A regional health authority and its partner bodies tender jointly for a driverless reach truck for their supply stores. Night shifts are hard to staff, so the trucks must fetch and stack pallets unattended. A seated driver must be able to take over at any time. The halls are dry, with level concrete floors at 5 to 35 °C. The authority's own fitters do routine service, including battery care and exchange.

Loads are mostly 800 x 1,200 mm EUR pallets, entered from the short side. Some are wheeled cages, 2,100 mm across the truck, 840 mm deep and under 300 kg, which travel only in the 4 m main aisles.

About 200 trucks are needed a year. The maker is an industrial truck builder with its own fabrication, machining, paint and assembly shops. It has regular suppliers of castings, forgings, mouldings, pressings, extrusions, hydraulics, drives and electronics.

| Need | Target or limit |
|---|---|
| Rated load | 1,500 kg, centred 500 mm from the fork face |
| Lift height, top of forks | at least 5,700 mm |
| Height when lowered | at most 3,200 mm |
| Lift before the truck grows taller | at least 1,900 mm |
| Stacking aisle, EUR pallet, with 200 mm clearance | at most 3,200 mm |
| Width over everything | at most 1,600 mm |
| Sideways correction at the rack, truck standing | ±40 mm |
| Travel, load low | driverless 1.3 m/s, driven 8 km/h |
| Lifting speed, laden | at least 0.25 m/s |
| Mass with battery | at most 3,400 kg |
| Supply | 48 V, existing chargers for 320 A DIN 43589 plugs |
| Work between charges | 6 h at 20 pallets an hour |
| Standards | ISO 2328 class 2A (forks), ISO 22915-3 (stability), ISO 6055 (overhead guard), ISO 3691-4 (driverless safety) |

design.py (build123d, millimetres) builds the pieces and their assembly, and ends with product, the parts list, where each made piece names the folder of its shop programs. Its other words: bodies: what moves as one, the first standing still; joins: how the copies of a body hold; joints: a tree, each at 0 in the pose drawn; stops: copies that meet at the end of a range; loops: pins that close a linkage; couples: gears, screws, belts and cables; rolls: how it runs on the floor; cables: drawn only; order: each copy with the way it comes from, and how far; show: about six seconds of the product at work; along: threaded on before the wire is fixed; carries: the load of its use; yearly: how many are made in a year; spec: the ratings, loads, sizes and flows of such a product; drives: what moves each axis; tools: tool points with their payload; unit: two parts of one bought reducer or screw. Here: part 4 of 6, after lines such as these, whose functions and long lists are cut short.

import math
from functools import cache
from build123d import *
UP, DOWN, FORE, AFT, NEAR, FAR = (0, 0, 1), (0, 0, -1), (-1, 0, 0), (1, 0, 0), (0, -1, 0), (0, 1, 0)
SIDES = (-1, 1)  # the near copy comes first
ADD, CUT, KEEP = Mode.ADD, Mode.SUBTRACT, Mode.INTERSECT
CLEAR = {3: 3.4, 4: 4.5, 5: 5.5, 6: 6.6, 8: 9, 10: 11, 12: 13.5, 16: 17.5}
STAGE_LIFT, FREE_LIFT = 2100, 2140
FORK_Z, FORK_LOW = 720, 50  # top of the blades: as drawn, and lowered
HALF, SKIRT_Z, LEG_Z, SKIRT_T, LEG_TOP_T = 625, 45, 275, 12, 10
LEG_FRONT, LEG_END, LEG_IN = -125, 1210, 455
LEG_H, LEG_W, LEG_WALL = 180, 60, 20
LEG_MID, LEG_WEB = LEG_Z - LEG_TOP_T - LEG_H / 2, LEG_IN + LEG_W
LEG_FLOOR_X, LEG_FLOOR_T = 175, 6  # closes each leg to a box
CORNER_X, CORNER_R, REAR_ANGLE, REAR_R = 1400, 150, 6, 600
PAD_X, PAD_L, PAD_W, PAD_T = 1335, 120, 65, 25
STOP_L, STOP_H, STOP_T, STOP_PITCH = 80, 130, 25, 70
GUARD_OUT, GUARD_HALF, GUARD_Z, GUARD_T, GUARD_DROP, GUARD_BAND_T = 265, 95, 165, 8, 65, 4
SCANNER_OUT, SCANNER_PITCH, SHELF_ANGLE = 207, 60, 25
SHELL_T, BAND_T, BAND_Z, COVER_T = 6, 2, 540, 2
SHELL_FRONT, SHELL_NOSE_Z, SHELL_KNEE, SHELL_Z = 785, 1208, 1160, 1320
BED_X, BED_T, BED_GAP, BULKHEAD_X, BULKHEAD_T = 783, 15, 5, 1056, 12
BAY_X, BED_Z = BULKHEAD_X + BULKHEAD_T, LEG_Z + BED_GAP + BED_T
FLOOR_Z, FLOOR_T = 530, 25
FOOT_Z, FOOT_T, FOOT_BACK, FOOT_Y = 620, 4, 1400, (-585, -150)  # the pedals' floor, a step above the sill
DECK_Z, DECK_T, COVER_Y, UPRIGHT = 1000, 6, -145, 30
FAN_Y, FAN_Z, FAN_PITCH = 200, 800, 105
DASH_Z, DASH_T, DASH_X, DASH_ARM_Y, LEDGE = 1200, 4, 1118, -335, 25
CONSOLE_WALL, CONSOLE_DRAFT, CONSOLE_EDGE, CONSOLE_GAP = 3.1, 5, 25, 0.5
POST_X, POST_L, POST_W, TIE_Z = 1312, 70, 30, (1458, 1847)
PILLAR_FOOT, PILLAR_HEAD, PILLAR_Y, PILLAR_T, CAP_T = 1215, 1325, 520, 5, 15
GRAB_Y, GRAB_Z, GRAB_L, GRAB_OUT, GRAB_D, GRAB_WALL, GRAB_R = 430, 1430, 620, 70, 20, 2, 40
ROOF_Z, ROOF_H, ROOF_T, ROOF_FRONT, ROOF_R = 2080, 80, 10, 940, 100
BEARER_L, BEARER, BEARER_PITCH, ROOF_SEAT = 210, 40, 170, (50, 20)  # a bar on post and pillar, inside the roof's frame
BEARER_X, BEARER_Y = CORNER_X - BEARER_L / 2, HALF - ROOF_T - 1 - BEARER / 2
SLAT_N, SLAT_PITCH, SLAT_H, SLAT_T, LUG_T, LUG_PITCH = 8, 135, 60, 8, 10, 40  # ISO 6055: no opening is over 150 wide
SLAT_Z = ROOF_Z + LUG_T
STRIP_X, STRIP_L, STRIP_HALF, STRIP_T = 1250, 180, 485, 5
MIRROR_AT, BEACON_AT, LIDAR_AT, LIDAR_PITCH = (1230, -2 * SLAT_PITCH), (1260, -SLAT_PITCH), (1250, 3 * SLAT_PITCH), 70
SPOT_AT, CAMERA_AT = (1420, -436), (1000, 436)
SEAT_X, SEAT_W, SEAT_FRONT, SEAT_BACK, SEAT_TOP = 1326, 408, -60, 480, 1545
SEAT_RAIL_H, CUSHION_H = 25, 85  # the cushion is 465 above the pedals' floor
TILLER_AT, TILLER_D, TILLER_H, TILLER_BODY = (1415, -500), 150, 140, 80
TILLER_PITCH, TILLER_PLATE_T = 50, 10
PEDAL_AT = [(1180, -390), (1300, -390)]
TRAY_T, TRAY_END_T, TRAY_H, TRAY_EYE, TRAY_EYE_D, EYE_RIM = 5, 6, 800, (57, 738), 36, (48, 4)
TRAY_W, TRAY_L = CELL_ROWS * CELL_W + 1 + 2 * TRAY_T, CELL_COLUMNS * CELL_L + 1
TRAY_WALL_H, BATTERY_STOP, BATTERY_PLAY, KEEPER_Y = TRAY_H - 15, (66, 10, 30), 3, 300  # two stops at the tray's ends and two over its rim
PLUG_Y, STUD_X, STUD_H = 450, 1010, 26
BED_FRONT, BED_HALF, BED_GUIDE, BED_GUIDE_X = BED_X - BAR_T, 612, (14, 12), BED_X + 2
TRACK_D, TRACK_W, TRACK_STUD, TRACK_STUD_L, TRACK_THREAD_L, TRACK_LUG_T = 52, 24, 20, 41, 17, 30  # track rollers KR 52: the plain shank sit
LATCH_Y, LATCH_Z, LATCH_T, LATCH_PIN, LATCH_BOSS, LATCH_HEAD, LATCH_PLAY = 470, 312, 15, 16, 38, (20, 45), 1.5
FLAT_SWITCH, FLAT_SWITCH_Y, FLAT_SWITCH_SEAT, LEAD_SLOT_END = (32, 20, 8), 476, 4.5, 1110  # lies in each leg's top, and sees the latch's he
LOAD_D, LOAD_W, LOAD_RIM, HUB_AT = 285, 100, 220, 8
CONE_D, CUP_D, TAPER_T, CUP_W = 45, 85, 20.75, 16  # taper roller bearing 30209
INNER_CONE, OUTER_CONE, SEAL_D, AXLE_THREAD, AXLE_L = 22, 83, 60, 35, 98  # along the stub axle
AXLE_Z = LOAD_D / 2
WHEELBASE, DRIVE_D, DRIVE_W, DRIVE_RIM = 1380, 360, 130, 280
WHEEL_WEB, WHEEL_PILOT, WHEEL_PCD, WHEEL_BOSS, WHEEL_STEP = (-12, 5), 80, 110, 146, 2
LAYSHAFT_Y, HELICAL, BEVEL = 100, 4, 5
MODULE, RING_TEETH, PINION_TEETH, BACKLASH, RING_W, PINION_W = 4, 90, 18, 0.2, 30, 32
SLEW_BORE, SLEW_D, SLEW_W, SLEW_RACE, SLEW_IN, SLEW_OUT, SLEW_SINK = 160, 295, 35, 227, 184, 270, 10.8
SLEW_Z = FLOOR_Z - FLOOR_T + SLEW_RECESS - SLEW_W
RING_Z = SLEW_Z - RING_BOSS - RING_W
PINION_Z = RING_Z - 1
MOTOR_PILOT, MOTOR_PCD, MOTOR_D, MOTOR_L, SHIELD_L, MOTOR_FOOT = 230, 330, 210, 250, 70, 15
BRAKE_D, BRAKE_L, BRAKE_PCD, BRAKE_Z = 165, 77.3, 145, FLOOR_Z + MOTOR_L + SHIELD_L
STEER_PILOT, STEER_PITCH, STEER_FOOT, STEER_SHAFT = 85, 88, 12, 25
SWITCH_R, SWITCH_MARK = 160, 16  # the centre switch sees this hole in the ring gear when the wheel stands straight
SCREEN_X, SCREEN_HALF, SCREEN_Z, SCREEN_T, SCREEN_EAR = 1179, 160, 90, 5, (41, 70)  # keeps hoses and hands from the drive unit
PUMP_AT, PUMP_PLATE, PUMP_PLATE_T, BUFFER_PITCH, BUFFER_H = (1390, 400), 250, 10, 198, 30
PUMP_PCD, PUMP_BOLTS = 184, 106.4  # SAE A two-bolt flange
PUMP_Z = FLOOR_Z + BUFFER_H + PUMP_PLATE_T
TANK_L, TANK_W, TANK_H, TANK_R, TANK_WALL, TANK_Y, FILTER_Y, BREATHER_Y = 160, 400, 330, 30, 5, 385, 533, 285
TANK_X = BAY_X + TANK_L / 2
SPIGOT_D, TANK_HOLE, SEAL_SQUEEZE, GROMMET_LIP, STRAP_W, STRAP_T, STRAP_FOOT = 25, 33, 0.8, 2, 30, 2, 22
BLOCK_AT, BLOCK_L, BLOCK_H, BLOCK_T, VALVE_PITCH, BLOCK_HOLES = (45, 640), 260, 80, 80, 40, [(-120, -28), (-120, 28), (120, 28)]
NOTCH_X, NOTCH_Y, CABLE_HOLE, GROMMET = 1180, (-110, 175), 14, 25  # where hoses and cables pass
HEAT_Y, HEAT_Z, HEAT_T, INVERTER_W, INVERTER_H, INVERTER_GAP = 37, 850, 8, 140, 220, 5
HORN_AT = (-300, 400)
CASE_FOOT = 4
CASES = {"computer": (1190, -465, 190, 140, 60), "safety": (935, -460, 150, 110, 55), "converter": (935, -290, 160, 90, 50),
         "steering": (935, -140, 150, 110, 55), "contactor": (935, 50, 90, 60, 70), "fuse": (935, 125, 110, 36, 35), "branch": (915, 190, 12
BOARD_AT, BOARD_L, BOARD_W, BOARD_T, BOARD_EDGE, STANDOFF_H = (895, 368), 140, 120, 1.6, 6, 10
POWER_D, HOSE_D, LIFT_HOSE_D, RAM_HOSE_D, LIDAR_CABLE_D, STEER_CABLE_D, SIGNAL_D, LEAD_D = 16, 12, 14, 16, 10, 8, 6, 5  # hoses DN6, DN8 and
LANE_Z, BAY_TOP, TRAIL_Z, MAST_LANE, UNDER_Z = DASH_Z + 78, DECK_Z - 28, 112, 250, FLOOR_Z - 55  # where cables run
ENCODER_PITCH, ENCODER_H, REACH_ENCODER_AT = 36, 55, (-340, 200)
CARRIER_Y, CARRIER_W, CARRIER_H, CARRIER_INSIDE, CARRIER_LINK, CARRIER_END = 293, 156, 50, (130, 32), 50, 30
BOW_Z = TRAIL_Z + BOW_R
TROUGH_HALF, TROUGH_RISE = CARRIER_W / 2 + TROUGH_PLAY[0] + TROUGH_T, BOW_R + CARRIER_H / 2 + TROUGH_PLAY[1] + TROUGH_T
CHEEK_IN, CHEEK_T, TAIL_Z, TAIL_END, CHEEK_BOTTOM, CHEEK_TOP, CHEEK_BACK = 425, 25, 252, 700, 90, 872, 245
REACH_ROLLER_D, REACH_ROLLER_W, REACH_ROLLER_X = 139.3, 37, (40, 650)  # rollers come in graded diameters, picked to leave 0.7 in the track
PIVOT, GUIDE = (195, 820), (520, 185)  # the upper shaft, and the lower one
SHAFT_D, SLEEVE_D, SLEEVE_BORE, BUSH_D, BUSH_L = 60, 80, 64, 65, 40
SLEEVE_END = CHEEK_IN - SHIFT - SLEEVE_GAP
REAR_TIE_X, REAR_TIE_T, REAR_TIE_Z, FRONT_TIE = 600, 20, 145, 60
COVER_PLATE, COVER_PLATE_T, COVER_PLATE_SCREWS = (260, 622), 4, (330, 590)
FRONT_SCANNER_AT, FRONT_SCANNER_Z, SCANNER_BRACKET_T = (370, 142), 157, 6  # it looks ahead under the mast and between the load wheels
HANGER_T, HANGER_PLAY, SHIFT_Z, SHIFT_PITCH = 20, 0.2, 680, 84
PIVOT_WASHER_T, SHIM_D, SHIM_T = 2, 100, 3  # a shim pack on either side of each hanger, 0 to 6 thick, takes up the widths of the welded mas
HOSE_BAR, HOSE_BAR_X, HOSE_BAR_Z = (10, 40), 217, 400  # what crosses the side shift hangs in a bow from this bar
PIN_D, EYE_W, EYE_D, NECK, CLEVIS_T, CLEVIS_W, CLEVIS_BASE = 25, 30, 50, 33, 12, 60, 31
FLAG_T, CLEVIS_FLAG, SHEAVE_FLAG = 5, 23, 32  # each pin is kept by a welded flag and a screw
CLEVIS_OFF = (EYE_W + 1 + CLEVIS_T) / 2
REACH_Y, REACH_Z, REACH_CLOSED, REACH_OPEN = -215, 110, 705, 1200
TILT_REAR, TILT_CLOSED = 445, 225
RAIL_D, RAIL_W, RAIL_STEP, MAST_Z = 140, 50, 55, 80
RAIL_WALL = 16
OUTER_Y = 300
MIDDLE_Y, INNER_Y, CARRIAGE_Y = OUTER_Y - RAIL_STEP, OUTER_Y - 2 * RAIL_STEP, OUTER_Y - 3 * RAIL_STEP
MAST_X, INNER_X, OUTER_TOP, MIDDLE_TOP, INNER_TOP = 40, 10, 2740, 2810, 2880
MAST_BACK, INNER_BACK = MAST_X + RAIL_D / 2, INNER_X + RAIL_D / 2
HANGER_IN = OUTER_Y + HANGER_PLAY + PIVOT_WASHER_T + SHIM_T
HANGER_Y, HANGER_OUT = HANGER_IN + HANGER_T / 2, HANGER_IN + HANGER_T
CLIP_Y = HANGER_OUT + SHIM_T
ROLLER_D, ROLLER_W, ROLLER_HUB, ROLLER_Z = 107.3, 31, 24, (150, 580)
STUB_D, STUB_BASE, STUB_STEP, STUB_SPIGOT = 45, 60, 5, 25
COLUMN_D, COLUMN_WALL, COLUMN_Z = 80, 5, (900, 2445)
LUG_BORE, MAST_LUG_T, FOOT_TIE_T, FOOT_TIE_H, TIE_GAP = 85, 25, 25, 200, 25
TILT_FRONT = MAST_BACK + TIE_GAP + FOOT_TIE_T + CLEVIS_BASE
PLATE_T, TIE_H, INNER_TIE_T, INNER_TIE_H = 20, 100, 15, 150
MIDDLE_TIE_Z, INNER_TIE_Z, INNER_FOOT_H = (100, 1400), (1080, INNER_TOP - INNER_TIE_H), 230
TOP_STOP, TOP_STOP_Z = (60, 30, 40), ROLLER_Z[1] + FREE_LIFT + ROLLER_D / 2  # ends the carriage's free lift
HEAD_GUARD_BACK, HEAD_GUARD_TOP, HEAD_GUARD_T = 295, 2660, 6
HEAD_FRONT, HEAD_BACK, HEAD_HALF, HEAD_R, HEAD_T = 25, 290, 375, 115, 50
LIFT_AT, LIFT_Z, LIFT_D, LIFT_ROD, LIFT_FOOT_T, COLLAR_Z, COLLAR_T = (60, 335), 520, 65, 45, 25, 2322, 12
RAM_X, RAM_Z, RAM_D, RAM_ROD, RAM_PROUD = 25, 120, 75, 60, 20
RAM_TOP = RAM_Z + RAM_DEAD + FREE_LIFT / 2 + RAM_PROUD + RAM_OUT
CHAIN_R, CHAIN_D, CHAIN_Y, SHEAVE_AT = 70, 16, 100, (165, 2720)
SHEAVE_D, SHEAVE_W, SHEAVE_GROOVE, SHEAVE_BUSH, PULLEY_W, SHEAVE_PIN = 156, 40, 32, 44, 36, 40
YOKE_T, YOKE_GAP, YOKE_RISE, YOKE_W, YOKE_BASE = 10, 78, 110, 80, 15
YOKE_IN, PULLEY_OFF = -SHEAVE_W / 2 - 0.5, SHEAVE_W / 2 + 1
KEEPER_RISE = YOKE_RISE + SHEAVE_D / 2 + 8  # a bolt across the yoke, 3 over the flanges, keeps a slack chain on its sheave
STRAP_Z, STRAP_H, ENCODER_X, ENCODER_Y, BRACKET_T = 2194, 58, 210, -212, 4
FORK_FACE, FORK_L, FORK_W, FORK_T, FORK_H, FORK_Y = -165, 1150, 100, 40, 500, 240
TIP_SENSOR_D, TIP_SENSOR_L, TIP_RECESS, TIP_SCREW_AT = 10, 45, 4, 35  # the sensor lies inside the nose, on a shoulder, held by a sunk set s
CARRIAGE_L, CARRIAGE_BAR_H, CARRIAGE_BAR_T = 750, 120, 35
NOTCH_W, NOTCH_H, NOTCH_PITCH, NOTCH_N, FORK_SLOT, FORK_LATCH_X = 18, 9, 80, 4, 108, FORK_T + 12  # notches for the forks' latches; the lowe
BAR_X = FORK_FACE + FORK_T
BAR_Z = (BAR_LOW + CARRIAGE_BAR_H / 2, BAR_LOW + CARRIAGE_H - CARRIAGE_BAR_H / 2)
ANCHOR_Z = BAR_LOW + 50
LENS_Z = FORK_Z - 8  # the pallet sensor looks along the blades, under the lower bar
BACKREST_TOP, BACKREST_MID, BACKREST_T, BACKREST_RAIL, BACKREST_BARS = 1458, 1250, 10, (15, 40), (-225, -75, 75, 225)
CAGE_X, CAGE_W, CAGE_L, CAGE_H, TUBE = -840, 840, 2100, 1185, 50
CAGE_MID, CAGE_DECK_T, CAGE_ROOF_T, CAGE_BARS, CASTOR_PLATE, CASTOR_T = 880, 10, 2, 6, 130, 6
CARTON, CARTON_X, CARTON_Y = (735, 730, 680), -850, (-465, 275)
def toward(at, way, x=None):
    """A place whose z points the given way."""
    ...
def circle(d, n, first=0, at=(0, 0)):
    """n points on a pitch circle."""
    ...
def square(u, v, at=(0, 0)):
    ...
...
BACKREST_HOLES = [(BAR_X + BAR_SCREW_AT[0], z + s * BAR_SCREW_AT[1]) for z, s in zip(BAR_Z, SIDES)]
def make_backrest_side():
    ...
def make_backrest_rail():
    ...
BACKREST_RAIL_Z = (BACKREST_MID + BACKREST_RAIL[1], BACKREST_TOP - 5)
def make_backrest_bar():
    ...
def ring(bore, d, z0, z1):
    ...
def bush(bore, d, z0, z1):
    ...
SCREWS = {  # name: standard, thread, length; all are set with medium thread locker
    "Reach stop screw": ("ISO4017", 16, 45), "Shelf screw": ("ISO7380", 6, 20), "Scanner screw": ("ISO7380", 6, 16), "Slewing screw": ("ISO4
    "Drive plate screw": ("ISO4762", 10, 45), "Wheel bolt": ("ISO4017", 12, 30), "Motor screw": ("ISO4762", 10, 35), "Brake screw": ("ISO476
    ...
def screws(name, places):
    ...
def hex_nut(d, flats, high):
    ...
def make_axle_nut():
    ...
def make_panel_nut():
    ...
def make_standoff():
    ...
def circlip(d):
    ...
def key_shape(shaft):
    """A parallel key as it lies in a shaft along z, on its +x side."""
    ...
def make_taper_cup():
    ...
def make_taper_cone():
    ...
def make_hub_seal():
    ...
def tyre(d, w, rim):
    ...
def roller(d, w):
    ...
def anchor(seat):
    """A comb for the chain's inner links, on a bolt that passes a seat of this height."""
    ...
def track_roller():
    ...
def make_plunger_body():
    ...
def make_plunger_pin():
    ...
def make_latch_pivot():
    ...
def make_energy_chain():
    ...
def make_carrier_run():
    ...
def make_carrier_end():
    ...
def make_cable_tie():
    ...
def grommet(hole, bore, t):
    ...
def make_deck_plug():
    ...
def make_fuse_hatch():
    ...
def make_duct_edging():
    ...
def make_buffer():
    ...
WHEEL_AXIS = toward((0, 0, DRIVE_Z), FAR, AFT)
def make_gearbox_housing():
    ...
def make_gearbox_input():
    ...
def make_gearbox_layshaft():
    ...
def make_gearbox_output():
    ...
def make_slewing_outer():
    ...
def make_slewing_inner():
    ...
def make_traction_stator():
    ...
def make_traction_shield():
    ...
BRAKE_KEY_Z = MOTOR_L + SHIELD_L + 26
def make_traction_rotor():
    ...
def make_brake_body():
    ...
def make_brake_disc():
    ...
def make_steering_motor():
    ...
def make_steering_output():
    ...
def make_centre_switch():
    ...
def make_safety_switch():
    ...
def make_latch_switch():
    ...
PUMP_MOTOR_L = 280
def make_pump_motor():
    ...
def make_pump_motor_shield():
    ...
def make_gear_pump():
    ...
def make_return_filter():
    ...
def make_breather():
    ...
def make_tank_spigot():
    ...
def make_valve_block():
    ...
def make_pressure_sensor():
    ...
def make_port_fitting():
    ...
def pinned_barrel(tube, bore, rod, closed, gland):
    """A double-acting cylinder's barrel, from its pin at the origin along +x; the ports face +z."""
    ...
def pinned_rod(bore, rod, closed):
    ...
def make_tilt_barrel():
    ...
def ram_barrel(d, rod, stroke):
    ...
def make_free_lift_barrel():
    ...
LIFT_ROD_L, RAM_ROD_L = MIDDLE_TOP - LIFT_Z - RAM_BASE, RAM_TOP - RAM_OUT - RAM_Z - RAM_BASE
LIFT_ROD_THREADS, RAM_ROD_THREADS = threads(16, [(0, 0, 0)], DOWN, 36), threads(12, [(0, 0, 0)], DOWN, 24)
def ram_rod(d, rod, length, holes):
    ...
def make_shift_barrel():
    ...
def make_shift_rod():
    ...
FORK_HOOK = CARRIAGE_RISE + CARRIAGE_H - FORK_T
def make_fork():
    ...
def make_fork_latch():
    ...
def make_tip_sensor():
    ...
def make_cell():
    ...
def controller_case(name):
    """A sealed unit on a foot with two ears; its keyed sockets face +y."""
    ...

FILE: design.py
INVERTER_POSTS = [(0, 75), (0, 45), (-44, -60), (0, -60), (44, -60)]


def make_inverter():
    with BuildPart() as inverter:
        block(-INVERTER_W / 2, INVERTER_W / 2, -INVERTER_H / 2, INVERTER_H / 2, 0, 12, 8)
        block(2 - INVERTER_W / 2, INVERTER_W / 2 - 2, 20 - INVERTER_H / 2, INVERTER_H / 2 - 20, 12, 50, 12)
        drum(18, 50, 66, *INVERTER_POSTS)
        block(-25, 25, -5, 20, 50, 68, 3)  # keyed signal socket
        drum(CLEAR[6], 0, 12, *INVERTER_HOLES, mode=CUT)
    return inverter.part


SOCKET_THREADS = threads(6, SOCKET_HOLES, DOWN, 14)


def make_battery_socket():
    with BuildPart() as socket:
        block(850, 950, PLUG_Y - 42, PLUG_Y + 42, -54, 0, 6)
        block(850, 868, PLUG_Y - 34, PLUG_Y + 34, -48, -18, mode=CUT)
        tap(SOCKET_THREADS)
    return socket.part


def make_battery_plug():
    with BuildPart() as plug:
        block(772, 850, PLUG_Y - 42, PLUG_Y + 42, -54, -14, 6)
        block(850, 868, PLUG_Y - 34.02, PLUG_Y + 34.02, -48, -18)
    return plug.part


def make_power_stud():
    with BuildPart() as stud:
        panel_bush(38)
        drum(14, -DASH_T - STUD_H, STUD_H)
    return stud.part


def make_horn():
    with BuildPart() as horn:
        with BuildSketch(Plane.XZ):
            profile((0, -11), (8, -11), (8, 0), (50, 0), (50, 20), (92, 28), (92, 38), (0, 44))
        revolve(axis=Axis.Z)
    return horn.part


FAN_THREADS = threads(4, square(FAN_PITCH, FAN_PITCH), DOWN, 14)


def make_fan():
    with BuildPart() as fan:
        block(-60, 60, -60, 60, -38, 0, 6)
        drum(114, -38, 0, mode=CUT)
        drum(44, -36, -2)
        block(-58, 58, -3, 3, -38, -34)
        with Locations((0, 0, -17)), PolarLocations(37, 7):
            Box(36, 26, 2, rotation=(40, 0, 0))
        tap(FAN_THREADS)
    return fan.part


def make_pedal():
    with BuildPart() as pedal:
        block(-40, 40, -85, 85, 0, 5, 8)
        with BuildSketch(Plane.YZ):
            outline((-62, 5), (62, 5), (62, 20, 5), (-62, 55, 5))
        extrude(amount=36, both=True)
        drum(CLEAR[6], 0, 5, (0, -75), (0, 75), mode=CUT)
    return pedal.part


SEAT_THREADS = threads(8, [(x - SEAT_X, y) for x, y in SEAT_HOLES], UP, 18)


def make_seat():
    half, top = SEAT_W / 2, SEAT_TOP - DECK_Z
    with BuildPart() as seat:
        block(-half, half, SEAT_FRONT, SEAT_BACK - 60, SEAT_RAIL_H, CUSHION_H, 60)
        fillet(seat.edges().group_by(Axis.Z)[-1], 30)
        with BuildPart():
            with BuildSketch(Plane.XZ.offset(-SEAT_BACK)):
                outline((-half, 45, 35), (half, 45, 35), (half, top - 22, 75), (0, top + 10, 900), (-half, top - 22, 75))
            back = extrude(amount=100)
            fillet(back.edges().filter_by(Plane.XZ), 28)
        with BuildPart():
            with BuildSketch(Plane.XZ.offset(20 - SEAT_BACK)):
                span(-80, 80, top - 40, top + 80, 25)
            rest = extrude(amount=55)
            fillet(rest.edges().filter_by(Plane.XZ), 15)
        for s in SIDES:
            block(s * 140 - 18, s * 140 + 18, 10, 390, 0, SEAT_RAIL_H)
        tap(SEAT_THREADS)
    return seat.part


TILLER_THREADS = threads(6, [(s * TILLER_PITCH / 2, 0) for s in SIDES], UP, 15)


def make_steering_sensor():
    with BuildPart() as sensor:
        drum(TILLER_BODY, 0, TILLER_H)
        fillet(sensor.edges().sort_by(Axis.Z)[-1], 3)
        drum(TILLER_SOCKET[0], -TILLER_SOCKET[1], 0)  # keyed socket
        drum(20.1, TILLER_H - 45, TILLER_H, mode=CUT)
        drum(40.4, TILLER_H - 45.2, TILLER_H - 34.8, mode=CUT)
        tap(TILLER_THREADS)
    return sensor.part


def make_steering_wheel():
    rim = TILLER_D / 2
    with BuildPart() as wheel:
        with BuildSketch(Plane.XZ):
            outline((0, -45), (20, -45), (20, -35), (10, -35), (10, 3), (rim, 3, 6), (rim, 19, 9), (rim - 18, 19, 6), (rim - 20, 12), (26, 12), (22, 20), (0, 20))
        revolve(axis=Axis.Z)
        drum(22, 0, 20, *circle(rim + 5, 6), mode=CUT)
        with Locations(circle(TILLER_D - 20, 1, 90)[0]):
            add(spinner_knob())
    return wheel.part


def spinner_knob():
    with BuildPart() as knob:
        with BuildSketch(Plane.XZ):
            outline((0, 15), (6, 15), (6, 36), (24, 51, 10), (22, 75, 14), (0, 75))
        revolve(axis=Axis.Z)
    return knob.part


def panel_bush(collar):
    drum(22, -16, 0)
    drum(collar, 0, 11)


def make_stop_button():
    with BuildPart() as button:
        drum(40, 20, 39)
        fillet(button.edges().sort_by(Axis.Z)[-1], 9)
        drum(18, 11, 20)
        panel_bush(29.5)
        drum(19, -47, -16)
    return button.part


def make_key_switch():
    with BuildPart() as switch:
        with BuildSketch(Plane.XZ):
            span(-11, 11, 11, 30, 5)
        extrude(amount=1.5, both=True)
        panel_bush(29.5)
        drum(19, -47, -16)
    return switch.part


def make_joystick():
    with BuildPart() as stick:
        with BuildSketch(Plane.XZ):
            outline((0, 11), (20, 11), (9, 28), (22, 52, 14), (22, 70, 16), (0, 70))
        revolve(axis=Axis.Z)
        panel_bush(29.5)
        drum(19, -40, -16)
    return stick.part


def make_display():
    with BuildPart() as display:
        block(-60, 60, -90, 90, 6, 24, 12)
        block(-46, 46, -74, 74, 23, 24, mode=CUT)
        panel_bush(29.5)
    return display.part


SCANNER_THREADS = threads(6, SCANNER_HOLES, DOWN, 12)


def make_scanner():
    with BuildPart() as scanner:
        block(SCANNER_OUT - 50, SCANNER_OUT + 48, -53, 53, -68, 0, 30)
        with Locations((SCANNER_OUT, 0, -90)):
            Cone(38, 47, 44)
        tap(SCANNER_THREADS)
    return scanner.part


LIDAR_THREADS = threads(6, LIDAR_HOLES, UP, 14)


def make_lidar():
    with BuildPart() as lidar:
        block(-53, 53, -53, 53, 0, 55, 20)
        drum(92, 55, 100)
        drum(100, 100, 116)
        tap(LIDAR_THREADS)
    return lidar.part


BEACON_THREADS, MIRROR_THREADS = threads(10, [(0, 0, 0)], UP, 18), threads(10, [(0, 0, 0)], DOWN, 18)


def make_beacon():
    with BuildPart() as beacon:
        with BuildSketch(Plane.XZ):
            outline((0, 0), (38, 0), (38, 30), (32, 34), (28, 130, 14), (0, 130))
        revolve(axis=Axis.Z)
        tap(BEACON_THREADS)
    return beacon.part


def make_dome_mirror():
    with BuildPart() as mirror_:
        with BuildSketch(Plane.XZ):
            outline((0, 0), (14, 0), (14, -SLAT_H - 2), (100, -SLAT_H - 2), (100, -SLAT_H - 92, 88), (0, -SLAT_H - 92))
        revolve(axis=Axis.Z)
        tap(MIRROR_THREADS)
    return mirror_.part


LAMP_THREADS = threads(10, LUG_HOLES, DOWN, 18)


def roof_unit(aim):
    """A round lamp or camera on its foot, looking along aim."""
    with BuildPart() as unit:
        block(-32, 32, -13, 13, -28, 0, 6)
        with BuildSketch(Plane((0, 0, -62), z_dir=aim).offset(-38)):
            Circle(42)
        body = extrude(amount=76, mode=Mode.PRIVATE)
        add(body.fillet(24, [body.edges().filter_by(GeomType.CIRCLE).sort_by(Axis((0, 0, 0), aim))[0]]))
        rods(68, [Vector(0, 0, -62) + Vector(aim).normalized() * 34], aim, 5, CUT)
        tap(LAMP_THREADS)
    return unit.part


ENCODER_THREADS = threads(5, ENCODER_HOLES, UP, 12)


def make_wire_encoder():
    with BuildPart() as encoder:
        block(-30, 30, -30, 30, 0, ENCODER_H, 12)
        rods(12, [(0, 30, ENCODER_H / 2)], FAR, 10)  # wire outlet and keyed socket
        drum(12, ENCODER_H, ENCODER_H + 4)
        tap(ENCODER_THREADS)
    return encoder.part


SENSOR_THREADS = threads(5, SENSOR_HOLES, DOWN, 12)


def make_pallet_sensor():
    (x, y0), (_, y1) = SENSOR_HOLES
    with BuildPart() as sensor:
        block(x - 18, x + 32, y0 - 14, y1 + 14, LENS_Z - ANCHOR_Z - 18, 0, 6)
        rods(26, [(x - 18, (y0 + y1) / 2, LENS_Z - ANCHOR_Z)], FORE, 12)
        tap(SENSOR_THREADS)
    return sensor.part


# ---------------------------------------------------------------- the load
CAGE_SIDE, CAGE_END = (CAGE_W - TUBE) / 2, (CAGE_L - TUBE) / 2
CASTOR_PLACES = [Pos(*p, -CASTOR_T) * Rot(0, 0, a) for p, a in zip(CASTORS, (90, 90, 180, 180))]

def make_cage():
    half, top, fork = TUBE / 2, CAGE_H - TUBE, castor_fork()
    with BuildPart() as cage:
        for x, y in square(2 * CAGE_SIDE, 2 * CAGE_END):
            block(x - half, x + half, y - half, y + half, 0, CAGE_H)
        for s, z in [(-1, 0), (1, 0), (-1, top), (1, top), (-1, CAGE_MID - half)]:
            block(s * CAGE_SIDE - half, s * CAGE_SIDE + half, -CAGE_END, CAGE_END, z, z + TUBE)
        for count, z in [(3, 0), (CAGE_BARS, top)]:
            for y in (CAGE_END * (2 * k / (count - 1) - 1) for k in range(count)):
                block(-CAGE_SIDE, CAGE_SIDE, y - half, y + half, z, z + TUBE)
        block(5 - CAGE_W / 2, CAGE_W / 2 - 5, 5 - CAGE_L / 2, CAGE_L / 2 - 5, CAGE_H, CAGE_H + CAGE_ROOF_T)
        with BuildSketch(), Locations(CASTORS):
            RectangleRounded(CASTOR_PLATE, CASTOR_PLATE, 10)
        extrude(amount=-CASTOR_T)
        add([place * fork for place in CASTOR_PLACES])
    return cage.part


def make_cage_deck():
    with BuildPart() as deck:
        Box(CAGE_W, CAGE_L - 2 * TUBE - 4, CAGE_DECK_T, align=(Align.CENTER, Align.CENTER, Align.MIN))
    return deck.part


def castor_fork():
    with BuildPart() as fork:
        drum(70, -22, 0)
        with BuildSketch(Plane.XZ):
            outline((-32, -22), (32, -22), (50, -112, 12), (18, -112, 12))
        extrude(amount=21, both=True)
        block(-40, 60, -17, 17, -120, -28, mode=CUT)
        rods(16, [(32, -25, -98), (32, 21, -98)], FAR, 4)
    return fork.part


def make_cage_wheel():
    with BuildPart() as wheel:
        rods(100, [(32, -16, -98)], FAR, 32)
        fillet(wheel.edges().filter_by(GeomType.CIRCLE), 7)
        rods(30, [(32, -17, -98)], FAR, 34)
    return wheel.part


def make_carton():
    with BuildPart() as carton:
        Box(*CARTON, align=(Align.CENTER, Align.CENTER, Align.MIN))
        fillet(carton.edges(), 6)
        with Locations((0, 0, CARTON[2] / 2)):
            Box(*[side - 14 for side in CARTON], mode=CUT)
    return carton.part


# ---------------------------------------------------------------- placing helpers
def across(y, x=0, z=0):
    """A piece on each side, the same way round."""
    return [Pos(x, s * y, z) for s in SIDES]


def flipped(x, y, z):
    """A piece on each side, the near one turned over."""
    return [Pos(x, -y, z) * Rot(180, 0, 0), Pos(x, y, z)]


def facing(x, y):
    """An upright piece on each side, the near one turned round."""
    return [Pos(x, -y, 0) * Rot(0, 0, 180), Pos(x, y, 0)]


def level(points, z, way=UP):
    return [toward((*p, z), way) for p in points]


def on(places, *shifts):
    return [place * shift for place in places for shift in shifts]


def at(places, piece):
    return [place * piece for place in places]


OVER = Rot(180, 0, 0)
STEERED, TANK_AT = Pos(WHEELBASE, 0, 0), Pos(TANK_X, TANK_Y, FLOOR_Z + TANK_H / 2)
PINION_AT = Pos(*STEER_MOTOR_AT, PINION_Z) * Rot(0, 0, -90)
REACH_CYLINDER, TILT_CYLINDER = toward((REACH_REAR, REACH_Y, REACH_Z), NEAR, FORE), toward((TILT_REAR, 0, GUIDE[1]), UP, FORE)
SHIFT_CYLINDER = toward((PIVOT[0], HANGER_IN, SHIFT_Z), FAR, UP)
CLEVISES = [Pos(REACH_REAR, REACH_Y, REACH_Z) * Rot(0, 0, 180 - REAR_ANGLE), Pos(REACH_FRONT, REACH_Y, REACH_Z), toward((TILT_FRONT, 0, GUIDE[1]), NEAR, AFT), toward((TILT_REAR, 0, GUIDE[1]), NEAR, FORE)]
CLEVIS_PINS, SHEAVE_PINS = on(CLEVISES, Pos(0, 0, -CLEVIS_OFF - CLEVIS_T / 2)), on(SHEAVES, Pos(0, 0, YOKE_IN - YOKE_T))
FLAG_SCREWS = on(CLEVIS_PINS, Pos(-CLEVIS_FLAG, 0, -FLAG_T) * OVER) + on(SHEAVE_PINS, Pos(-SHEAVE_FLAG, 0, -FLAG_T) * OVER)
FITTINGS = {name: BLOCK * port for name, port in PORTS.items()}
TANK_FITTINGS = on(on([TANK_AT], *TANK_PORTS), Pos(0, 0, GROMMET_LIP))
BATTERY_STOPS = across(BED_HALF - BATTERY_STOP[1] / 2, BULKHEAD_X - BATTERY_STOP[0] / 2, BED_Z + BATTERY_STOP[2] / 2)
BATTERY_STOPS += [toward((BULKHEAD_X - BATTERY_STOP[2] / 2, s * KEEPER_Y, BED_Z + TRAY_WALL_H + BATTERY_PLAY + BATTERY_STOP[1] / 2), AFT, FAR) for s in SIDES]
SHAFTS = [toward((x, 0, z), FAR, UP) for x, z in (PIVOT, GUIDE)]
PIVOT_ENDS = on(SHAFTS[:1], OVER, Pos(0, 0, 0))
LATCH_SWITCHES = across(FLAT_SWITCH_Y, FLAT_SWITCH_X, LEG_Z - LEG_TOP_T)
FORKS, BEARERS = across(FORK_Y, FORK_FACE, FORK_Z), across(BEARER_Y, BEARER_X, ROOF_Z)
ANCHOR_NUTS = [Pos(a) * nut for anchors, seat in ((ANCHORS, PLATE_T), (LUG_ANCHORS, INNER_TIE_H)) for a in anchors for nut in (Pos(0, 0, -seat) * OVER, Pos(0, 0, 0))]
BEARINGS = on(AXLES, Pos(0, 0, INNER_CONE + TAPER_T) * OVER, Pos(0, 0, OUTER_CONE - TAPER_T))
LIFTS = [(LIFT_AT[0], s * LIFT_AT[1]) for s in SIDES]

if __name__ == "__main__":
    assembly = Compound(children=[
        *at(flipped(0, LEG_WEB, LEG_MID), make_leg_rail()),  # Leg rail
        *at(across(HALF - SKIRT_T / 2), make_leg_side()),  # Leg side
        *at(flipped(0, LEG_WEB, LEG_Z - LEG_TOP_T / 2), make_leg_top()),  # Leg top
        *at(flipped(LEG_END, LEG_WEB, LEG_MID), make_leg_end()),  # Leg end
        *at(flipped(0, LEG_WEB, LEG_MID + (LEG_FLOOR_T - LEG_H) / 2), make_leg_floor()),  # Leg floor
        *at(across(HALF - 1.5 * SKIRT_T), make_seam_plate()),  # Seam plate
        *at(across((HALF + LEG_WEB) / 2, z=AXLE_Z), make_wheel_hood()),  # Wheel hood
        *at(AXLES, make_stub_axle()),  # Stub axle
        make_skirt(),  # Skirt-1
        *at(across(HALF - PAD_W / 2, PAD_X, SKIRT_Z), make_tip_pad()),  # Tip pad
        Pos(BULKHEAD_X, 0, 0) * make_bulkhead(),  # Bulkhead-1
        REACH_SWITCH * make_switch_tab(),  # Switch tab-1
        *at([REACH_SWITCH, MAST_SWITCH], make_safety_switch()),  # Safety switch
        Pos(0, 0, FLOOR_Z) * make_drive_plate(),  # Drive plate-1
        Pos(0, 0, FOOT_Z) * make_foot_plate(),  # Foot plate-1
        make_hose_trough(),  # Hose trough-1
        make_near_shell(),  # Near shell-1
        make_far_shell(),  # Far shell-1
        make_near_kick_band(),  # Near kick band-1
        make_far_kick_band(),  # Far kick band-1
        POST * make_guard_post(),  # Guard post-1
        Pos(0, PILLAR_Y, 0) * make_pillar_plate(),  # Pillar plate-1
        toward((PILLAR_FOOT, 0, SHELL_Z), (PILLAR_HEAD - PILLAR_FOOT, 0, ROOF_Z - SHELL_Z), (ROOF_Z - SHELL_Z, 0, PILLAR_FOOT - PILLAR_HEAD)) * make_pillar_front(),  # Pillar front-1
        Pos(0, 0, ROOF_Z) * make_pillar_cap(),  # Pillar cap-1
        *at(BEARERS, make_roof_bearer()),  # Roof bearer
        Pos(0, PILLAR_Y - PILLAR_T, 0) * make_head_pad(),  # Head pad-1
        Location(rear_wall(GRAB_Y, GRAB_Z)) * make_grab_handle(),  # Grab handle-1
        *at(UPRIGHTS, make_upright()),  # Upright
        *at([Pos(*p, DASH_Z - DASH_T) for p in LEDGES], make_dash_ledge()),  # Dash ledge
        Pos(0, 0, DASH_Z - DASH_T) * make_tiller_plate(),  # Tiller plate-1
        *at(on(CORNERS, Pos(0, 0, GUARD_Z)), make_scanner_roof()),  # Scanner roof
        *at(on(CORNERS, Pos(0, 0, GUARD_Z)), make_scanner_guard()),  # Scanner guard
        *at(on(CORNERS, Pos(0, 0, SKIRT_Z)), make_scanner_shelf()),  # Scanner shelf
        *at(SCANNERS, make_scanner()),  # Safety scanner
        *screws("Scanner screw", on(SCANNERS[:2], *level(SCANNER_HOLES, GUARD_T)) + on(SCANNERS[2:], *level(SCANNER_HOLES, SCANNER_BRACKET_T))),  # Scanner screw
        *screws("Shelf screw", on(CORNERS, *level(SHELF_HOLES, SKIRT_Z - GUARD_T, DOWN))),  # Shelf screw
        *at(across(LEG_WEB - LEG_WALL - STOP_T / 2, STOP_X, LEG_MID), make_reach_stop()),  # Reach stop
        *screws("Reach stop screw", [toward((STOP_X, s * (LEG_WEB - LEG_WALL - STOP_T), LEG_MID + k * STOP_PITCH / 2), (0, -s, 0)) for s in SIDES for k in SIDES]),  # Reach stop screw
        *at([Pos(0, 0, REACH_Z + s * CLEVIS_OFF) for s in SIDES], make_reach_gusset()),  # Reach gusset
        make_wheel_screen(),  # Wheel screen-1
        *screws("Screen screw", level(SCREEN_HOLES, FLOOR_Z - FLOOR_T - SCREEN_T, DOWN)),  # Screen screw
        *at(on(CLEVISES[1:3], *[Pos(0, 0, s * CLEVIS_OFF) for s in SIDES]), make_clevis_lug()),  # Clevis lug
        *at(CLEVIS_PINS, make_clevis_pin()),  # Clevis pin
        *at(CLEVIS_PINS, make_clevis_flag()),  # Clevis flag
        *screws("Flag screw", FLAG_SCREWS),  # Flag screw

        *at(AXLES, make_load_wheel_hub()),  # Load wheel hub
        *at(on(AXLES, Pos(0, 0, HUB_AT + LOAD_W / 2)), tyre(LOAD_D, LOAD_W, LOAD_RIM)),  # Load tyre
        *at(BEARINGS, make_taper_cup()),  # Bearing cup
        *at(BEARINGS, make_taper_cone()),  # Bearing cone
        *at(on(AXLES, Pos(0, 0, HUB_AT + 2)), make_hub_seal()),  # Hub seal
        *at(on(AXLES, Pos(0, 0, OUTER_CONE)), ring(AXLE_THREAD + 0.5, 58, 0, 3)),  # Axle washer
        *at(on(AXLES, Pos(0, 0, OUTER_CONE + 3)), make_axle_nut()),  # Axle nut
        *at(on(AXLES, Pos(0, 0, HUB_DISH)), make_hub_cap()),  # Hub cap

        STEERED * make_gearbox_housing(),  # Gearbox housing-1
        STEERED * make_gearbox_input(),  # Gearbox input-1
        STEERED * Pos(0, LAYSHAFT_Y, 0) * make_gearbox_layshaft(),  # Gearbox layshaft-1
        STEERED * WHEEL_AXIS * make_gearbox_output(),  # Gearbox output-1
        STEERED * WHEEL_AXIS * make_wheel_centre(),  # Wheel centre-1
        STEERED * WHEEL_AXIS * tyre(DRIVE_D, DRIVE_W, DRIVE_RIM),  # Drive tyre-1
        *screws("Wheel bolt", on([STEERED * WHEEL_AXIS], *level(circle(WHEEL_PCD, 5), WHEEL_WEB[0], DOWN))),  # Wheel bolt
        STEERED * Pos(0, 0, RING_Z) * make_ring_gear(),  # Ring gear-1
        STEERED * Pos(0, 0, SLEW_Z) * make_slewing_outer(),  # Slewing outer ring-1
        STEERED * Pos(0, 0, SLEW_Z) * make_slewing_inner(),  # Slewing inner ring-1
        *screws("Slewing screw", level(circle(SLEW_IN, 8, 0, STEER_AXIS), SLEW_Z + SLEW_W - SLEW_SINK)),  # Slewing screw
        *screws("Drive plate screw", level(circle(SLEW_OUT, 8, 22.5, STEER_AXIS), FLOOR_Z)),  # Drive plate screw
        STEERED * Pos(0, 0, FLOOR_Z) * make_traction_stator(),  # Traction stator-1
        STEERED * Pos(0, 0, FLOOR_Z + MOTOR_L) * make_traction_shield(),  # Traction end shield-1
        STEERED * Pos(0, 0, FLOOR_Z) * make_traction_rotor(),  # Traction rotor-1
        *screws("Motor screw", level(circle(MOTOR_PCD, 4, 45, STEER_AXIS), FLOOR_Z + MOTOR_FOOT)),  # Motor screw
        STEERED * Pos(0, 0, BRAKE_Z) * make_brake_body(),  # Brake body-1
        STEERED * Pos(0, 0, BRAKE_Z) * make_brake_disc(),  # Brake disc-1
        *screws("Brake screw", level(circle(BRAKE_PCD, 3, 90, STEER_AXIS), BRAKE_Z + BRAKE_L)),  # Brake screw
        *at([STEERED * Pos(15 - STEER_SHAFT / 2, 0, FLOOR_Z + BRAKE_KEY_Z), PINION_AT * Pos(0, 0, PINION_W / 2)], key_shape(STEER_SHAFT)),  # Key
        Pos(*STEER_MOTOR_AT, FLOOR_Z) * make_steering_motor(),  # Steering motor-1
        PINION_AT * make_steering_output(),  # Steering motor shaft-1
        PINION_AT * make_steering_pinion(),  # Steering pinion-1
        PINION_AT * Pos(0, 0, -1.25) * circlip(STEER_SHAFT),  # Pinion circlip-1
        *screws("Steering motor screw", level(square(STEER_PITCH, STEER_PITCH, STEER_MOTOR_AT), FLOOR_Z + STEER_FOOT)),  # Steering motor screw
        Pos(WHEELBASE - SWITCH_R, 0, FLOOR_Z) * make_centre_switch(),  # Centre switch-1

        *at(level(square(BUFFER_PITCH, BUFFER_PITCH, PUMP_AT), FLOOR_Z), make_buffer()),  # Rubber buffer
        Pos(*PUMP_AT, PUMP_Z) * make_pump_plate(),  # Pump plate-1
        Pos(*PUMP_AT, PUMP_Z) * make_pump_motor(),  # Pump motor-1
        Pos(*PUMP_AT, PUMP_Z + PUMP_MOTOR_L) * make_pump_motor_shield(),  # Pump motor shield-1
        Pos(*PUMP_AT, PUMP_Z) * make_gear_pump(),  # Gear pump-1
        *screws("Pump screw", level(circle(PUMP_PCD, 4, 0, PUMP_AT) + circle(PUMP_BOLTS, 2, 90, PUMP_AT), PUMP_Z - PUMP_PLATE_T, DOWN)),  # Pump screw
        *screws("Buffer screw", level(square(BUFFER_PITCH, BUFFER_PITCH, PUMP_AT), PUMP_Z)),  # Buffer screw
        TANK_AT * make_oil_tank(),  # Oil tank-1
        *at(on([TANK_AT], *TANK_PORTS), grommet(TANK_HOLE, SPIGOT_D - 2 * SEAL_SQUEEZE, TANK_WALL)),  # Tank seal
        TANK_FITTINGS[0] * make_return_filter(),  # Return filter-1
        TANK_FITTINGS[1] * make_breather(),  # Breather-1
        TANK_FITTINGS[2] * make_tank_spigot(),  # Tank spigot-1
        Pos(0, TANK_Y, 0) * make_tank_strap(),  # Tank strap-1
        BLOCK * make_valve_block(),  # Valve block-1
        *at(FITTINGS.values(), make_port_fitting()),  # Port fitting
        *at(on([BLOCK], *GAUGES), make_pressure_sensor()),  # Pressure sensor
        *screws("Block screw", on([BLOCK], *level(BLOCK_HOLES, BLOCK_T))),  # Block screw
        toward((BAY_X, HEAT_Y, HEAT_Z), AFT, FAR) * make_heat_plate(),  # Heat plate-1
        *at([toward((BAY_X + HEAT_T, y, HEAT_Z), AFT, FAR) for y in INVERTER_Y], make_inverter()),  # Inverter
        *screws("Inverter screw", [toward((BAY_X + HEAT_T + 12, *h), AFT) for h in HEAT_HOLES]),  # Inverter screw
        toward((BAY_X, *HORN_AT), AFT) * make_horn(),  # Horn-1

        *at([Pos(BED_X + TRAY_W / 2, 0, BED_Z) * Rot(0, 0, a) for a in (0, 180)], make_battery_tray()),  # Battery tray
        *at(across((TRAY_L + TRAY_END_T) / 2, BED_X, BED_Z), make_tray_end()),  # Tray end
        *at([toward((BED_X + x, s * (TRAY_L / 2 + TRAY_END_T), BED_Z + z), (0, s, 0)) for s in SIDES for x, z in TRAY_EYES], make_eye_rim()),  # Eye rim
        *at([Pos(*p, BED_Z + TRAY_T) for p in CELLS], make_cell()),  # Cell
        *at(BATTERY_STOPS, make_battery_stop()),  # Battery stop
        Pos(0, 0, BED_Z) * make_battery_bed(),  # Battery bed-1
        Pos(BED_X, 0, BED_Z) * make_battery_bar(),  # Battery bar-1
        *at(across(LEG_IN - 1 - BED_GUIDE[0] / 2, z=BED_Z - BED_T), make_bed_guide()),  # Bed guide
        *at(BED_LUGS, make_bed_lug()),  # Bed lug
        *at(BED_LUGS, track_roller()),  # Bed roller
        *at(on(BED_LUGS, Pos(0, 0, -TRACK_LUG_T) * OVER), hex_nut(TRACK_STUD, 30, 10)),  # Roller nut
        *at(LATCHES, make_battery_latch()),  # Battery latch
        *at([toward((BED_FRONT, s * LATCH_Y, LATCH_Z), FORE) for s in SIDES], make_latch_pivot()),  # Latch pivot
        *at(PLUNGERS, make_plunger_body()),  # Plunger body
        *at(PLUNGERS, make_plunger_pin()),  # Plunger pin
        *at(LATCH_SWITCHES, make_latch_switch()),  # Latch switch
        *screws("Switch screw", on(LATCH_SWITCHES, *level(FLAT_SWITCH_HOLES, FLAT_SWITCH_SEAT))),  # Switch screw

        make_rear_panel(),  # Rear panel-1
        make_motor_cover(),  # Motor cover-1
        *screws("Cover screw", [*PANEL_SCREWS, *COVER_SCREWS, toward((BAY_X + STRAP_T, TANK_Y, STRAP_TOP), AFT), Pos(STRAP_END, TANK_Y, FLOOR_Z + STRAP_T)]),  # Cover screw
        FAN_PLACE * make_fan(),  # Fan-1
        *screws("Fan screw", on([FAN_PLACE], *level(square(FAN_PITCH, FAN_PITCH), COVER_T))),  # Fan screw
        Pos(0, 0, FLOOR_Z) * make_floor_mat(),  # Floor mat-1
        *at([Pos(*p, FOOT_Z) for p in PEDAL_AT], make_pedal()),  # Pedal
        *screws("Pedal screw", level(PEDAL_HOLES, FOOT_Z + 5)),  # Pedal screw
        Pos(0, 0, DECK_Z) * make_seat_deck(),  # Seat deck-1
        *at(level([SEAT_WAY, PILLAR_WAY], DECK_Z), grommet(GROMMET, GROMMET - 7, DECK_T)),  # Deck grommet
        Pos(TANK_X, FILTER_Y, DECK_Z) * make_deck_plug(),  # Deck plug-1
        Pos(0, 0, DECK_Z) * make_cable_duct(),  # Cable duct-1
        Pos(SEAT_X, 0, DECK_Z) * make_seat(),  # Seat-1
        *screws("Deck screw", level(DECK_HOLES, DECK_Z) + level(SEAT_HOLES, DECK_Z - DECK_T, DOWN)),  # Deck screw
        Pos(0, 0, DASH_Z) * make_dash_plate(),  # Dash plate-1
        *at(level([DASH_WAY, TILLER_WAY], DASH_Z), grommet(GROMMET, LIDAR_CABLE_D, DASH_T)),  # Dash grommet
        Pos(0, 0, DASH_Z) * make_duct_edging(),  # Duct edging-1
        *screws("Dash screw", level(DASH_HOLES + SOCKET_HOLES, DASH_Z)),  # Dash screw
        *at(level(STUDS, DASH_Z), make_power_stud()),  # Power stud
        *at(on(TABS, Pos(0, 0, -CONSOLE_WALL)), make_console_tab()),  # Console tab
        Pos(*CASES["computer"][:2], DASH_Z) * controller_case("computer"),  # Navigation computer-1
        Pos(*CASES["safety"][:2], DASH_Z) * controller_case("safety"),  # Safety controller-1
        Pos(*CASES["converter"][:2], DASH_Z) * controller_case("converter"),  # Converter-1
        Pos(*CASES["steering"][:2], DASH_Z) * controller_case("steering"),  # Steering controller-1
        Pos(*CASES["contactor"][:2], DASH_Z) * controller_case("contactor"),  # Main contactor-1
        Pos(*CASES["fuse"][:2], DASH_Z) * controller_case("fuse"),  # Main fuse-1

        Pos(*CASES["branch"][:2], DASH_Z) * controller_case("branch"),  # Branch fuses-1
        *screws("Case screw", level(CASE_HOLES, DASH_Z + CASE_FOOT)),  # Case screw
        *at(on([Pos(*BOARD_AT)], *level(BOARD_HOLES, DASH_Z)), make_standoff()),  # Standoff
        Pos(*BOARD_AT, DASH_Z + STANDOFF_H) * make_valve_board(),  # Valve driver board-1
        *screws("Board screw", on([Pos(*BOARD_AT)], *level(BOARD_HOLES, DASH_Z + STANDOFF_H + BOARD_T))),  # Board screw
        Pos(0, 0, DASH_Z - DASH_T) * make_battery_socket(),  # Battery socket-1
        Pos(0, 0, DASH_Z - DASH_T) * make_battery_plug(),  # Battery plug-1
        Pos(*TILLER_AT, DASH_Z) * make_steering_sensor(),  # Steering sensor-1
        Pos(*TILLER_AT, DASH_Z + TILLER_H) * make_steering_wheel(),  # Steering wheel-1
        *screws("Tiller screw", level(TILLER_HOLES, DASH_Z - DASH_T - TILLER_PLATE_T, DOWN)),  # Tiller screw
        make_console(),  # Console-1
        make_fuse_hatch(),  # Fuse hatch-1
        *screws("Console screw", TABS),  # Console screw
        *at(STOP_BUTTONS, make_stop_button()),  # Stop button
        JOYSTICK * make_joystick(),  # Joystick-1
        DISPLAY * make_display(),  # Display-1
        KEY_SWITCH * make_key_switch(),  # Key switch-1
        *at(on(CONTROLS, Pos(0, 0, -CONSOLE_WALL - 0.04)) + level(STUDS, DASH_Z - DASH_T), make_panel_nut()),  # Panel nut

        *at([Pos(0, 0, ROOF_Z + ROOF_H / 2) * turn for turn in (Rot(0, 0, 0), OVER)], make_roof_frame()),  # Roof frame
        *at([Pos(0, (k - (SLAT_N - 1) / 2) * SLAT_PITCH, SLAT_Z) for k in range(SLAT_N)], make_roof_slat()),  # Roof slat
        Pos(0, 0, SLAT_Z + SLAT_H) * make_roof_strip(),  # Roof strip-1
        *at(flipped(BEARER_X, BEARER_Y, ROOF_Z + BEARER + ROOF_SEAT[1] / 2), make_roof_seat()),  # Roof seat
        *screws("Guard screw", on(BEARERS, *level(BEARER_HOLES, BEARER + ROOF_SEAT[1]))),  # Guard screw
        *at(ROOF_LUGS, make_roof_lug()),  # Roof lug
        *screws("Roof screw", on(ROOF_LUGS, *level(LUG_HOLES, LUG_T))),  # Roof screw
        Pos(*SPOT_AT, ROOF_Z) * roof_unit((1, 0, -0.5)),  # Spot lamp-1
        Pos(*CAMERA_AT, ROOF_Z) * roof_unit((-1, 0, -0.3)),  # Front camera-1
        Pos(*MIRROR_AT, SLAT_Z + SLAT_H) * make_dome_mirror(),  # Dome mirror-1
        Pos(*BEACON_AT, SLAT_Z + SLAT_H + STRIP_T) * make_beacon(),  # Beacon-1
        *screws("Strip screw", level([MIRROR_AT], SLAT_Z + SLAT_H + STRIP_T) + level([BEACON_AT], SLAT_Z + SLAT_H, DOWN)),  # Strip screw
        Pos(*LIDAR_AT, SLAT_Z + SLAT_H + STRIP_T) * make_lidar(),  # Navigation laser-1
        *screws("Lidar screw", on([Pos(*LIDAR_AT)], *level(LIDAR_HOLES, SLAT_Z + SLAT_H, DOWN))),  # Lidar screw
        *at([POST * Pos(0, 0, z - ROOF_Z) for z in TIE_Z], make_cable_tie()),  # Cable tie

        *at(across(CHEEK_IN + CHEEK_T / 2), make_cheek()),  # Cheek
        Pos(FRONT_TIE_X, 0, REACH_Z) * make_front_tie(),  # Front tie-1
        make_scanner_bracket(),  # Scanner bracket-1
        Pos(REAR_TIE_X, 0, 0) * make_rear_tie(),  # Rear tie-1
        Pos(0, 0, TAIL_Z) * make_carriage_cover(),  # Carriage cover-1
        *screws("Cover plate screw", level([(x, s * (CHEEK_IN + CHEEK_T / 2)) for x in COVER_PLATE_SCREWS for s in SIDES], TAIL_Z + COVER_PLATE_T)),  # Cover plate screw
        *at(STUBS, make_roller_stub()),  # Roller stub
        *at(on(STUBS[:4], Pos(0, 0, STUB_STEP)), roller(REACH_ROLLER_D, REACH_ROLLER_W)),  # Reach roller
        *at(on(STUBS[4:], Pos(0, 0, STUB_STEP)), roller(ROLLER_D, ROLLER_W)),  # Mast roller
        *at(on(STUBS, Pos(0, 0, STUB_STEP + ROLLER_HUB + 0.15)), circlip(STUB_D)),  # Roller circlip
        *at(THRUSTS, make_thrust_screw()),  # Thrust screw
        *screws("Lock screw", on(THRUSTS, Pos(0, 0, -SCREWS["Lock screw"][2]) * OVER)),  # Lock screw
        make_carrier_end(),  # Carrier end-1
        make_energy_chain(),  # Energy chain-1
        make_carrier_run(),  # Carrier run-1
        *screws("Carrier screw", level(RUN_HOLES, TRAIL_Z + CARRIER_H / 2, DOWN) + level(CARRIER_END_HOLES, BOW_Z + TROUGH_RISE)),  # Carrier screw
        REACH_CYLINDER * pinned_barrel(60, 50, 30, REACH_CLOSED, 88),  # Reach barrel-1
        REACH_CYLINDER * Pos(REACH_OPEN - REACH_CLOSED, 0, 0) * pinned_rod(50, 30, REACH_CLOSED),  # Reach rod-1
        *at(ENCODERS, make_wire_encoder()),  # Wire encoder
        *screws("Tie screw", on(ENCODERS[:1], *level(ENCODER_HOLES, -REAR_TIE_T, DOWN)) + level(SENSOR_HOLES, ANCHOR_Z + PLATE_T)),  # Tie screw
        *at(SHAFTS, make_shift_shaft()),  # Shift shaft
        *screws("Shaft screw", [p for (x, _), top in SHAFT_SCREWS for p in across(CHEEK_IN + CHEEK_T / 2, x, top)]),  # Shaft screw
        SHAFTS[0] * make_shift_sleeve(),  # Shift sleeve-1
        SHAFTS[1] * make_guide_sleeve(),  # Guide sleeve-1
        *at(on(SHAFTS, Pos(0, 0, -SLEEVE_END), Pos(0, 0, SLEEVE_END - BUSH_L)), bush(SHAFT_D + 0.06, BUSH_D, 0, BUSH_L)),  # Sleeve bush
        *at(across(HANGER_Y), make_hanger()),  # Hanger
        *at(across(CLEVIS_OFF, *GUIDE), make_sleeve_lug()),  # Sleeve lug
        Pos(HOSE_BAR_X, 0, HOSE_BAR_Z) * make_hose_bar(),  # Hose bar-1
        *at(on(PIVOT_ENDS, Pos(0, 0, OUTER_Y + HANGER_PLAY)), ring(SLEEVE_D + 0.2, SHIM_D, 0, PIVOT_WASHER_T)),  # Pivot washer
        *at(on(PIVOT_ENDS, Pos(0, 0, HANGER_IN - SHIM_T)) + on(PIVOT_ENDS, Pos(0, 0, HANGER_OUT)), ring(SLEEVE_D + 0.2, SHIM_D, 0, SHIM_T)),  # Pivot shim
        *at(on(PIVOT_ENDS, Pos(0, 0, CLIP_Y + 0.15)), circlip(SLEEVE_D)),  # Sleeve circlip
        *screws("Set screw", across(HANGER_Y, PIVOT[0], PIVOT[1] + SLEEVE_D / 2 + 20)),  # Set screw
        SHIFT_CYLINDER * make_shift_barrel(),  # Shift barrel-1
        SHIFT_CYLINDER * make_shift_rod(),  # Shift rod-1
        *screws("Shift cylinder screw", [toward((x, HANGER_OUT, z), FAR) for x, z in SHIFT_HOLES]),  # Shift cylinder screw
        TILT_CYLINDER * make_tilt_barrel(),  # Tilt barrel-1
        TILT_CYLINDER * Pos(TILT_REAR - TILT_FRONT - TILT_CLOSED, 0, 0) * pinned_rod(63, 35, TILT_CLOSED),  # Tilt rod-1

        *at(facing(MAST_X, OUTER_Y), make_outer_rail()),  # Outer rail
        *at(across(OUTER_Y - RAIL_W / 2, MAST_BACK + COLUMN_D / 2), make_mast_column()),  # Mast column
        *at(across(OUTER_Y - MAST_LUG_T / 2), make_mast_lug()),  # Mast lug
        *at([toward((PIVOT[0], s * OUTER_Y, PIVOT[1]), (0, -s, 0)) for s in SIDES], bush(SLEEVE_D + 0.08, LUG_BORE, 0, MAST_LUG_T)),  # Lug bush
        *at(across(OUTER_Y - RAIL_W / 2, MAST_BACK, MAST_Z), make_foot_spacer()),  # Foot spacer
        Pos(MAST_BACK + TIE_GAP, 0, MAST_Z) * make_foot_tie(),  # Foot tie-1
        Pos(0, 0, COLUMN_Z[1]) * make_outer_head(),  # Outer head-1
        Pos(0, 0, COLUMN_Z[1] + PLATE_T) * make_head_rib(),  # Head rib-1
        *at(on(facing(MAST_X, OUTER_Y), *GUIDE_PADS), make_guide_pad()),  # Guide pad
        *at(across(OUTER_Y - HEAD_GUARD_T / 2), make_head_guard()),  # Head guard
        *at(flipped(*LIFT_AT, LIFT_Z - LIFT_FOOT_T / 2), make_cylinder_foot()),  # Cylinder foot
        *at(flipped(*LIFT_AT, COLLAR_Z), make_cylinder_collar()),  # Cylinder collar
        Pos(0, 0, STRAP_Z) * make_encoder_bracket(),  # Encoder bracket-1
        *screws("Bracket screw", [toward((x, -OUTER_Y - BRACKET_T, STRAP_Z), NEAR) for x in BRACKET_X] + on(ENCODERS[1:], *level(ENCODER_HOLES, -BRACKET_T, DOWN))),  # Bracket screw
        *at([Pos(*p, LIFT_Z) for p in LIFTS], ram_barrel(LIFT_D, LIFT_ROD, STAGE_LIFT)),  # Lift barrel
        *at([Pos(*p, MIDDLE_TOP) for p in LIFTS], ram_rod(LIFT_D, LIFT_ROD, LIFT_ROD_L, LIFT_ROD_THREADS)),  # Lift rod
        *screws("Cylinder screw", level(LIFTS, LIFT_Z - LIFT_FOOT_T, DOWN) + level([(RAM_X, 0)], RAM_Z - PLATE_T, DOWN) + [toward((PIVOT[0], CHEEK_IN + CHEEK_T, SHIFT_Z), FAR)]),  # Cylinder screw
        *screws("Rod screw", level(LIFTS, MIDDLE_TOP + HEAD_T)),  # Rod screw

        *at(facing(MAST_X, MIDDLE_Y), make_middle_rail()),  # Middle rail
        *at([Pos(MAST_BACK, 0, z) for z in MIDDLE_TIE_Z], make_middle_tie()),  # Middle tie
        Pos(0, 0, MIDDLE_TOP) * make_middle_head(),  # Middle head-1
        *at([Pos(0, s * (CHAIN_Y + YOKE_IN + y), 0) for s in SIDES for y in (-YOKE_T / 2, YOKE_GAP + YOKE_T / 2)], make_sheave_plate()),  # Sheave plate
        *at(SHEAVES, make_sheave()),  # Sheave
        *at(SHEAVES, bush(SHEAVE_PIN, SHEAVE_BUSH, -SHEAVE_W / 2, SHEAVE_W / 2)),  # Sheave bush
        *at(on(SHEAVES, Pos(0, 0, PULLEY_OFF)), make_hose_pulley()),  # Hose pulley
        *at(SHEAVE_PINS, make_sheave_pin()),  # Sheave pin
        *at(SHEAVE_PINS, make_sheave_flag()),  # Sheave flag
        *at([Pos(a) for a in ANCHORS], anchor(PLATE_T)),  # Chain anchor
        *at([Pos(a) for a in LUG_ANCHORS], anchor(INNER_TIE_H)),  # Long anchor
        *at(ANCHOR_NUTS, hex_nut(16, 24, 14.8)),  # Anchor nut

        *at(facing(INNER_X, INNER_Y), make_inner_rail()),  # Inner rail
        Pos(INNER_BACK - INNER_TIE_T, 0, MAST_Z) * make_inner_foot(),  # Inner foot-1
        *at([Pos(INNER_BACK - INNER_TIE_T, 0, z) for z in INNER_TIE_Z], make_inner_tie()),  # Inner tie
        *at(across(INNER_Y - RAIL_WALL - TOP_STOP[1] / 2, INNER_X, TOP_STOP_Z), make_carriage_stop()),  # Carriage stop
        *at([Pos(a) for a in LUG_ANCHORS], make_chain_lug()),  # Chain lug
        Pos(RAM_X, 0, RAM_Z) * make_ram_foot(),  # Ram foot-1
        Pos(RAM_X, 0, RAM_COLLAR_Z) * make_ram_collar(),  # Ram collar-1
        Pos(RAM_X, 0, RAM_Z) * Rot(0, 0, -90) * make_free_lift_barrel(),  # Free lift barrel-1
        Pos(RAM_X, 0, RAM_TOP) * ram_rod(RAM_D, RAM_ROD, RAM_ROD_L, RAM_ROD_THREADS),  # Free lift rod-1
        Pos(RAM_X, 0, RAM_TOP) * make_yoke_base(),  # Yoke base-1
        *at([Pos(RAM_X, YOKE_IN + y, RAM_TOP) for y in (-YOKE_T / 2, YOKE_GAP + YOKE_T / 2)], make_yoke_plate()),  # Yoke plate
        *screws("Yoke screw", [Pos(RAM_X, 0, RAM_TOP + YOKE_BASE)]),  # Yoke screw
        *screws("Keeper bolt", [toward((RAM_X, YOKE_IN - YOKE_T, RAM_TOP + KEEPER_RISE), NEAR)]),  # Keeper bolt
        toward((RAM_X, YOKE_IN + YOKE_GAP + YOKE_T, RAM_TOP + KEEPER_RISE), FAR) * hex_nut(10, 16, 8.4),  # Keeper nut-1

        Pos(BAR_X, 0, BAR_Z[1]) * make_carriage_bar(),  # Carriage bar-1
        Pos(BAR_X, 0, BAR_Z[0]) * OVER * make_lower_bar(),  # Lower bar-1
        *at(across(CARRIAGE_Y - PLATE_T / 2), make_roller_plate()),  # Roller plate
        Pos(0, 0, ANCHOR_Z) * make_anchor_plate(),  # Anchor plate-1
        Pos(0, 0, ANCHOR_Z) * make_pallet_sensor(),  # Pallet sensor-1
        *at(FORKS, make_fork()),  # Fork
        *at(on(FORKS, Pos(FORK_LATCH_X, 0, FORK_HOOK + 25)), make_fork_latch()),  # Fork latch
        *at(on(FORKS, TIP * Pos(0, 0, -TIP_RECESS)), make_tip_sensor()),  # Fork tip sensor
        *screws("Tip screw", on(FORKS, TIP_SCREW * Pos(0, 0, SCREWS["Tip screw"][2]))),  # Tip screw
        *at(across((CARRIAGE_L + BACKREST_T) / 2), make_backrest_side()),  # Backrest side
        *at([Pos(FORK_FACE, 0, z) for z in BACKREST_RAIL_Z], make_backrest_rail()),  # Backrest rail
        *at([Pos(FORK_FACE, y, 0) for y in BACKREST_BARS], make_backrest_bar()),  # Backrest bar
        *screws("Backrest screw", [toward((x, s * (CARRIAGE_L / 2 + BACKREST_T), z), (0, s, 0)) for s in SIDES for x, z in BACKREST_HOLES]),  # Backrest screw

        Pos(CAGE_X, 0, FORK_Z) * make_cage(),  # Cage-1
        Pos(CAGE_X, 0, FORK_Z + TUBE) * make_cage_deck(),  # Cage deck-1
        *at(on([Pos(CAGE_X, 0, FORK_Z)], *CASTOR_PLACES), make_cage_wheel()),  # Cage wheel
        *at([Pos(CARTON_X, y, FORK_Z + TUBE + CAGE_DECK_T) for y in CARTON_Y], make_carton()),  # Carton
    ])
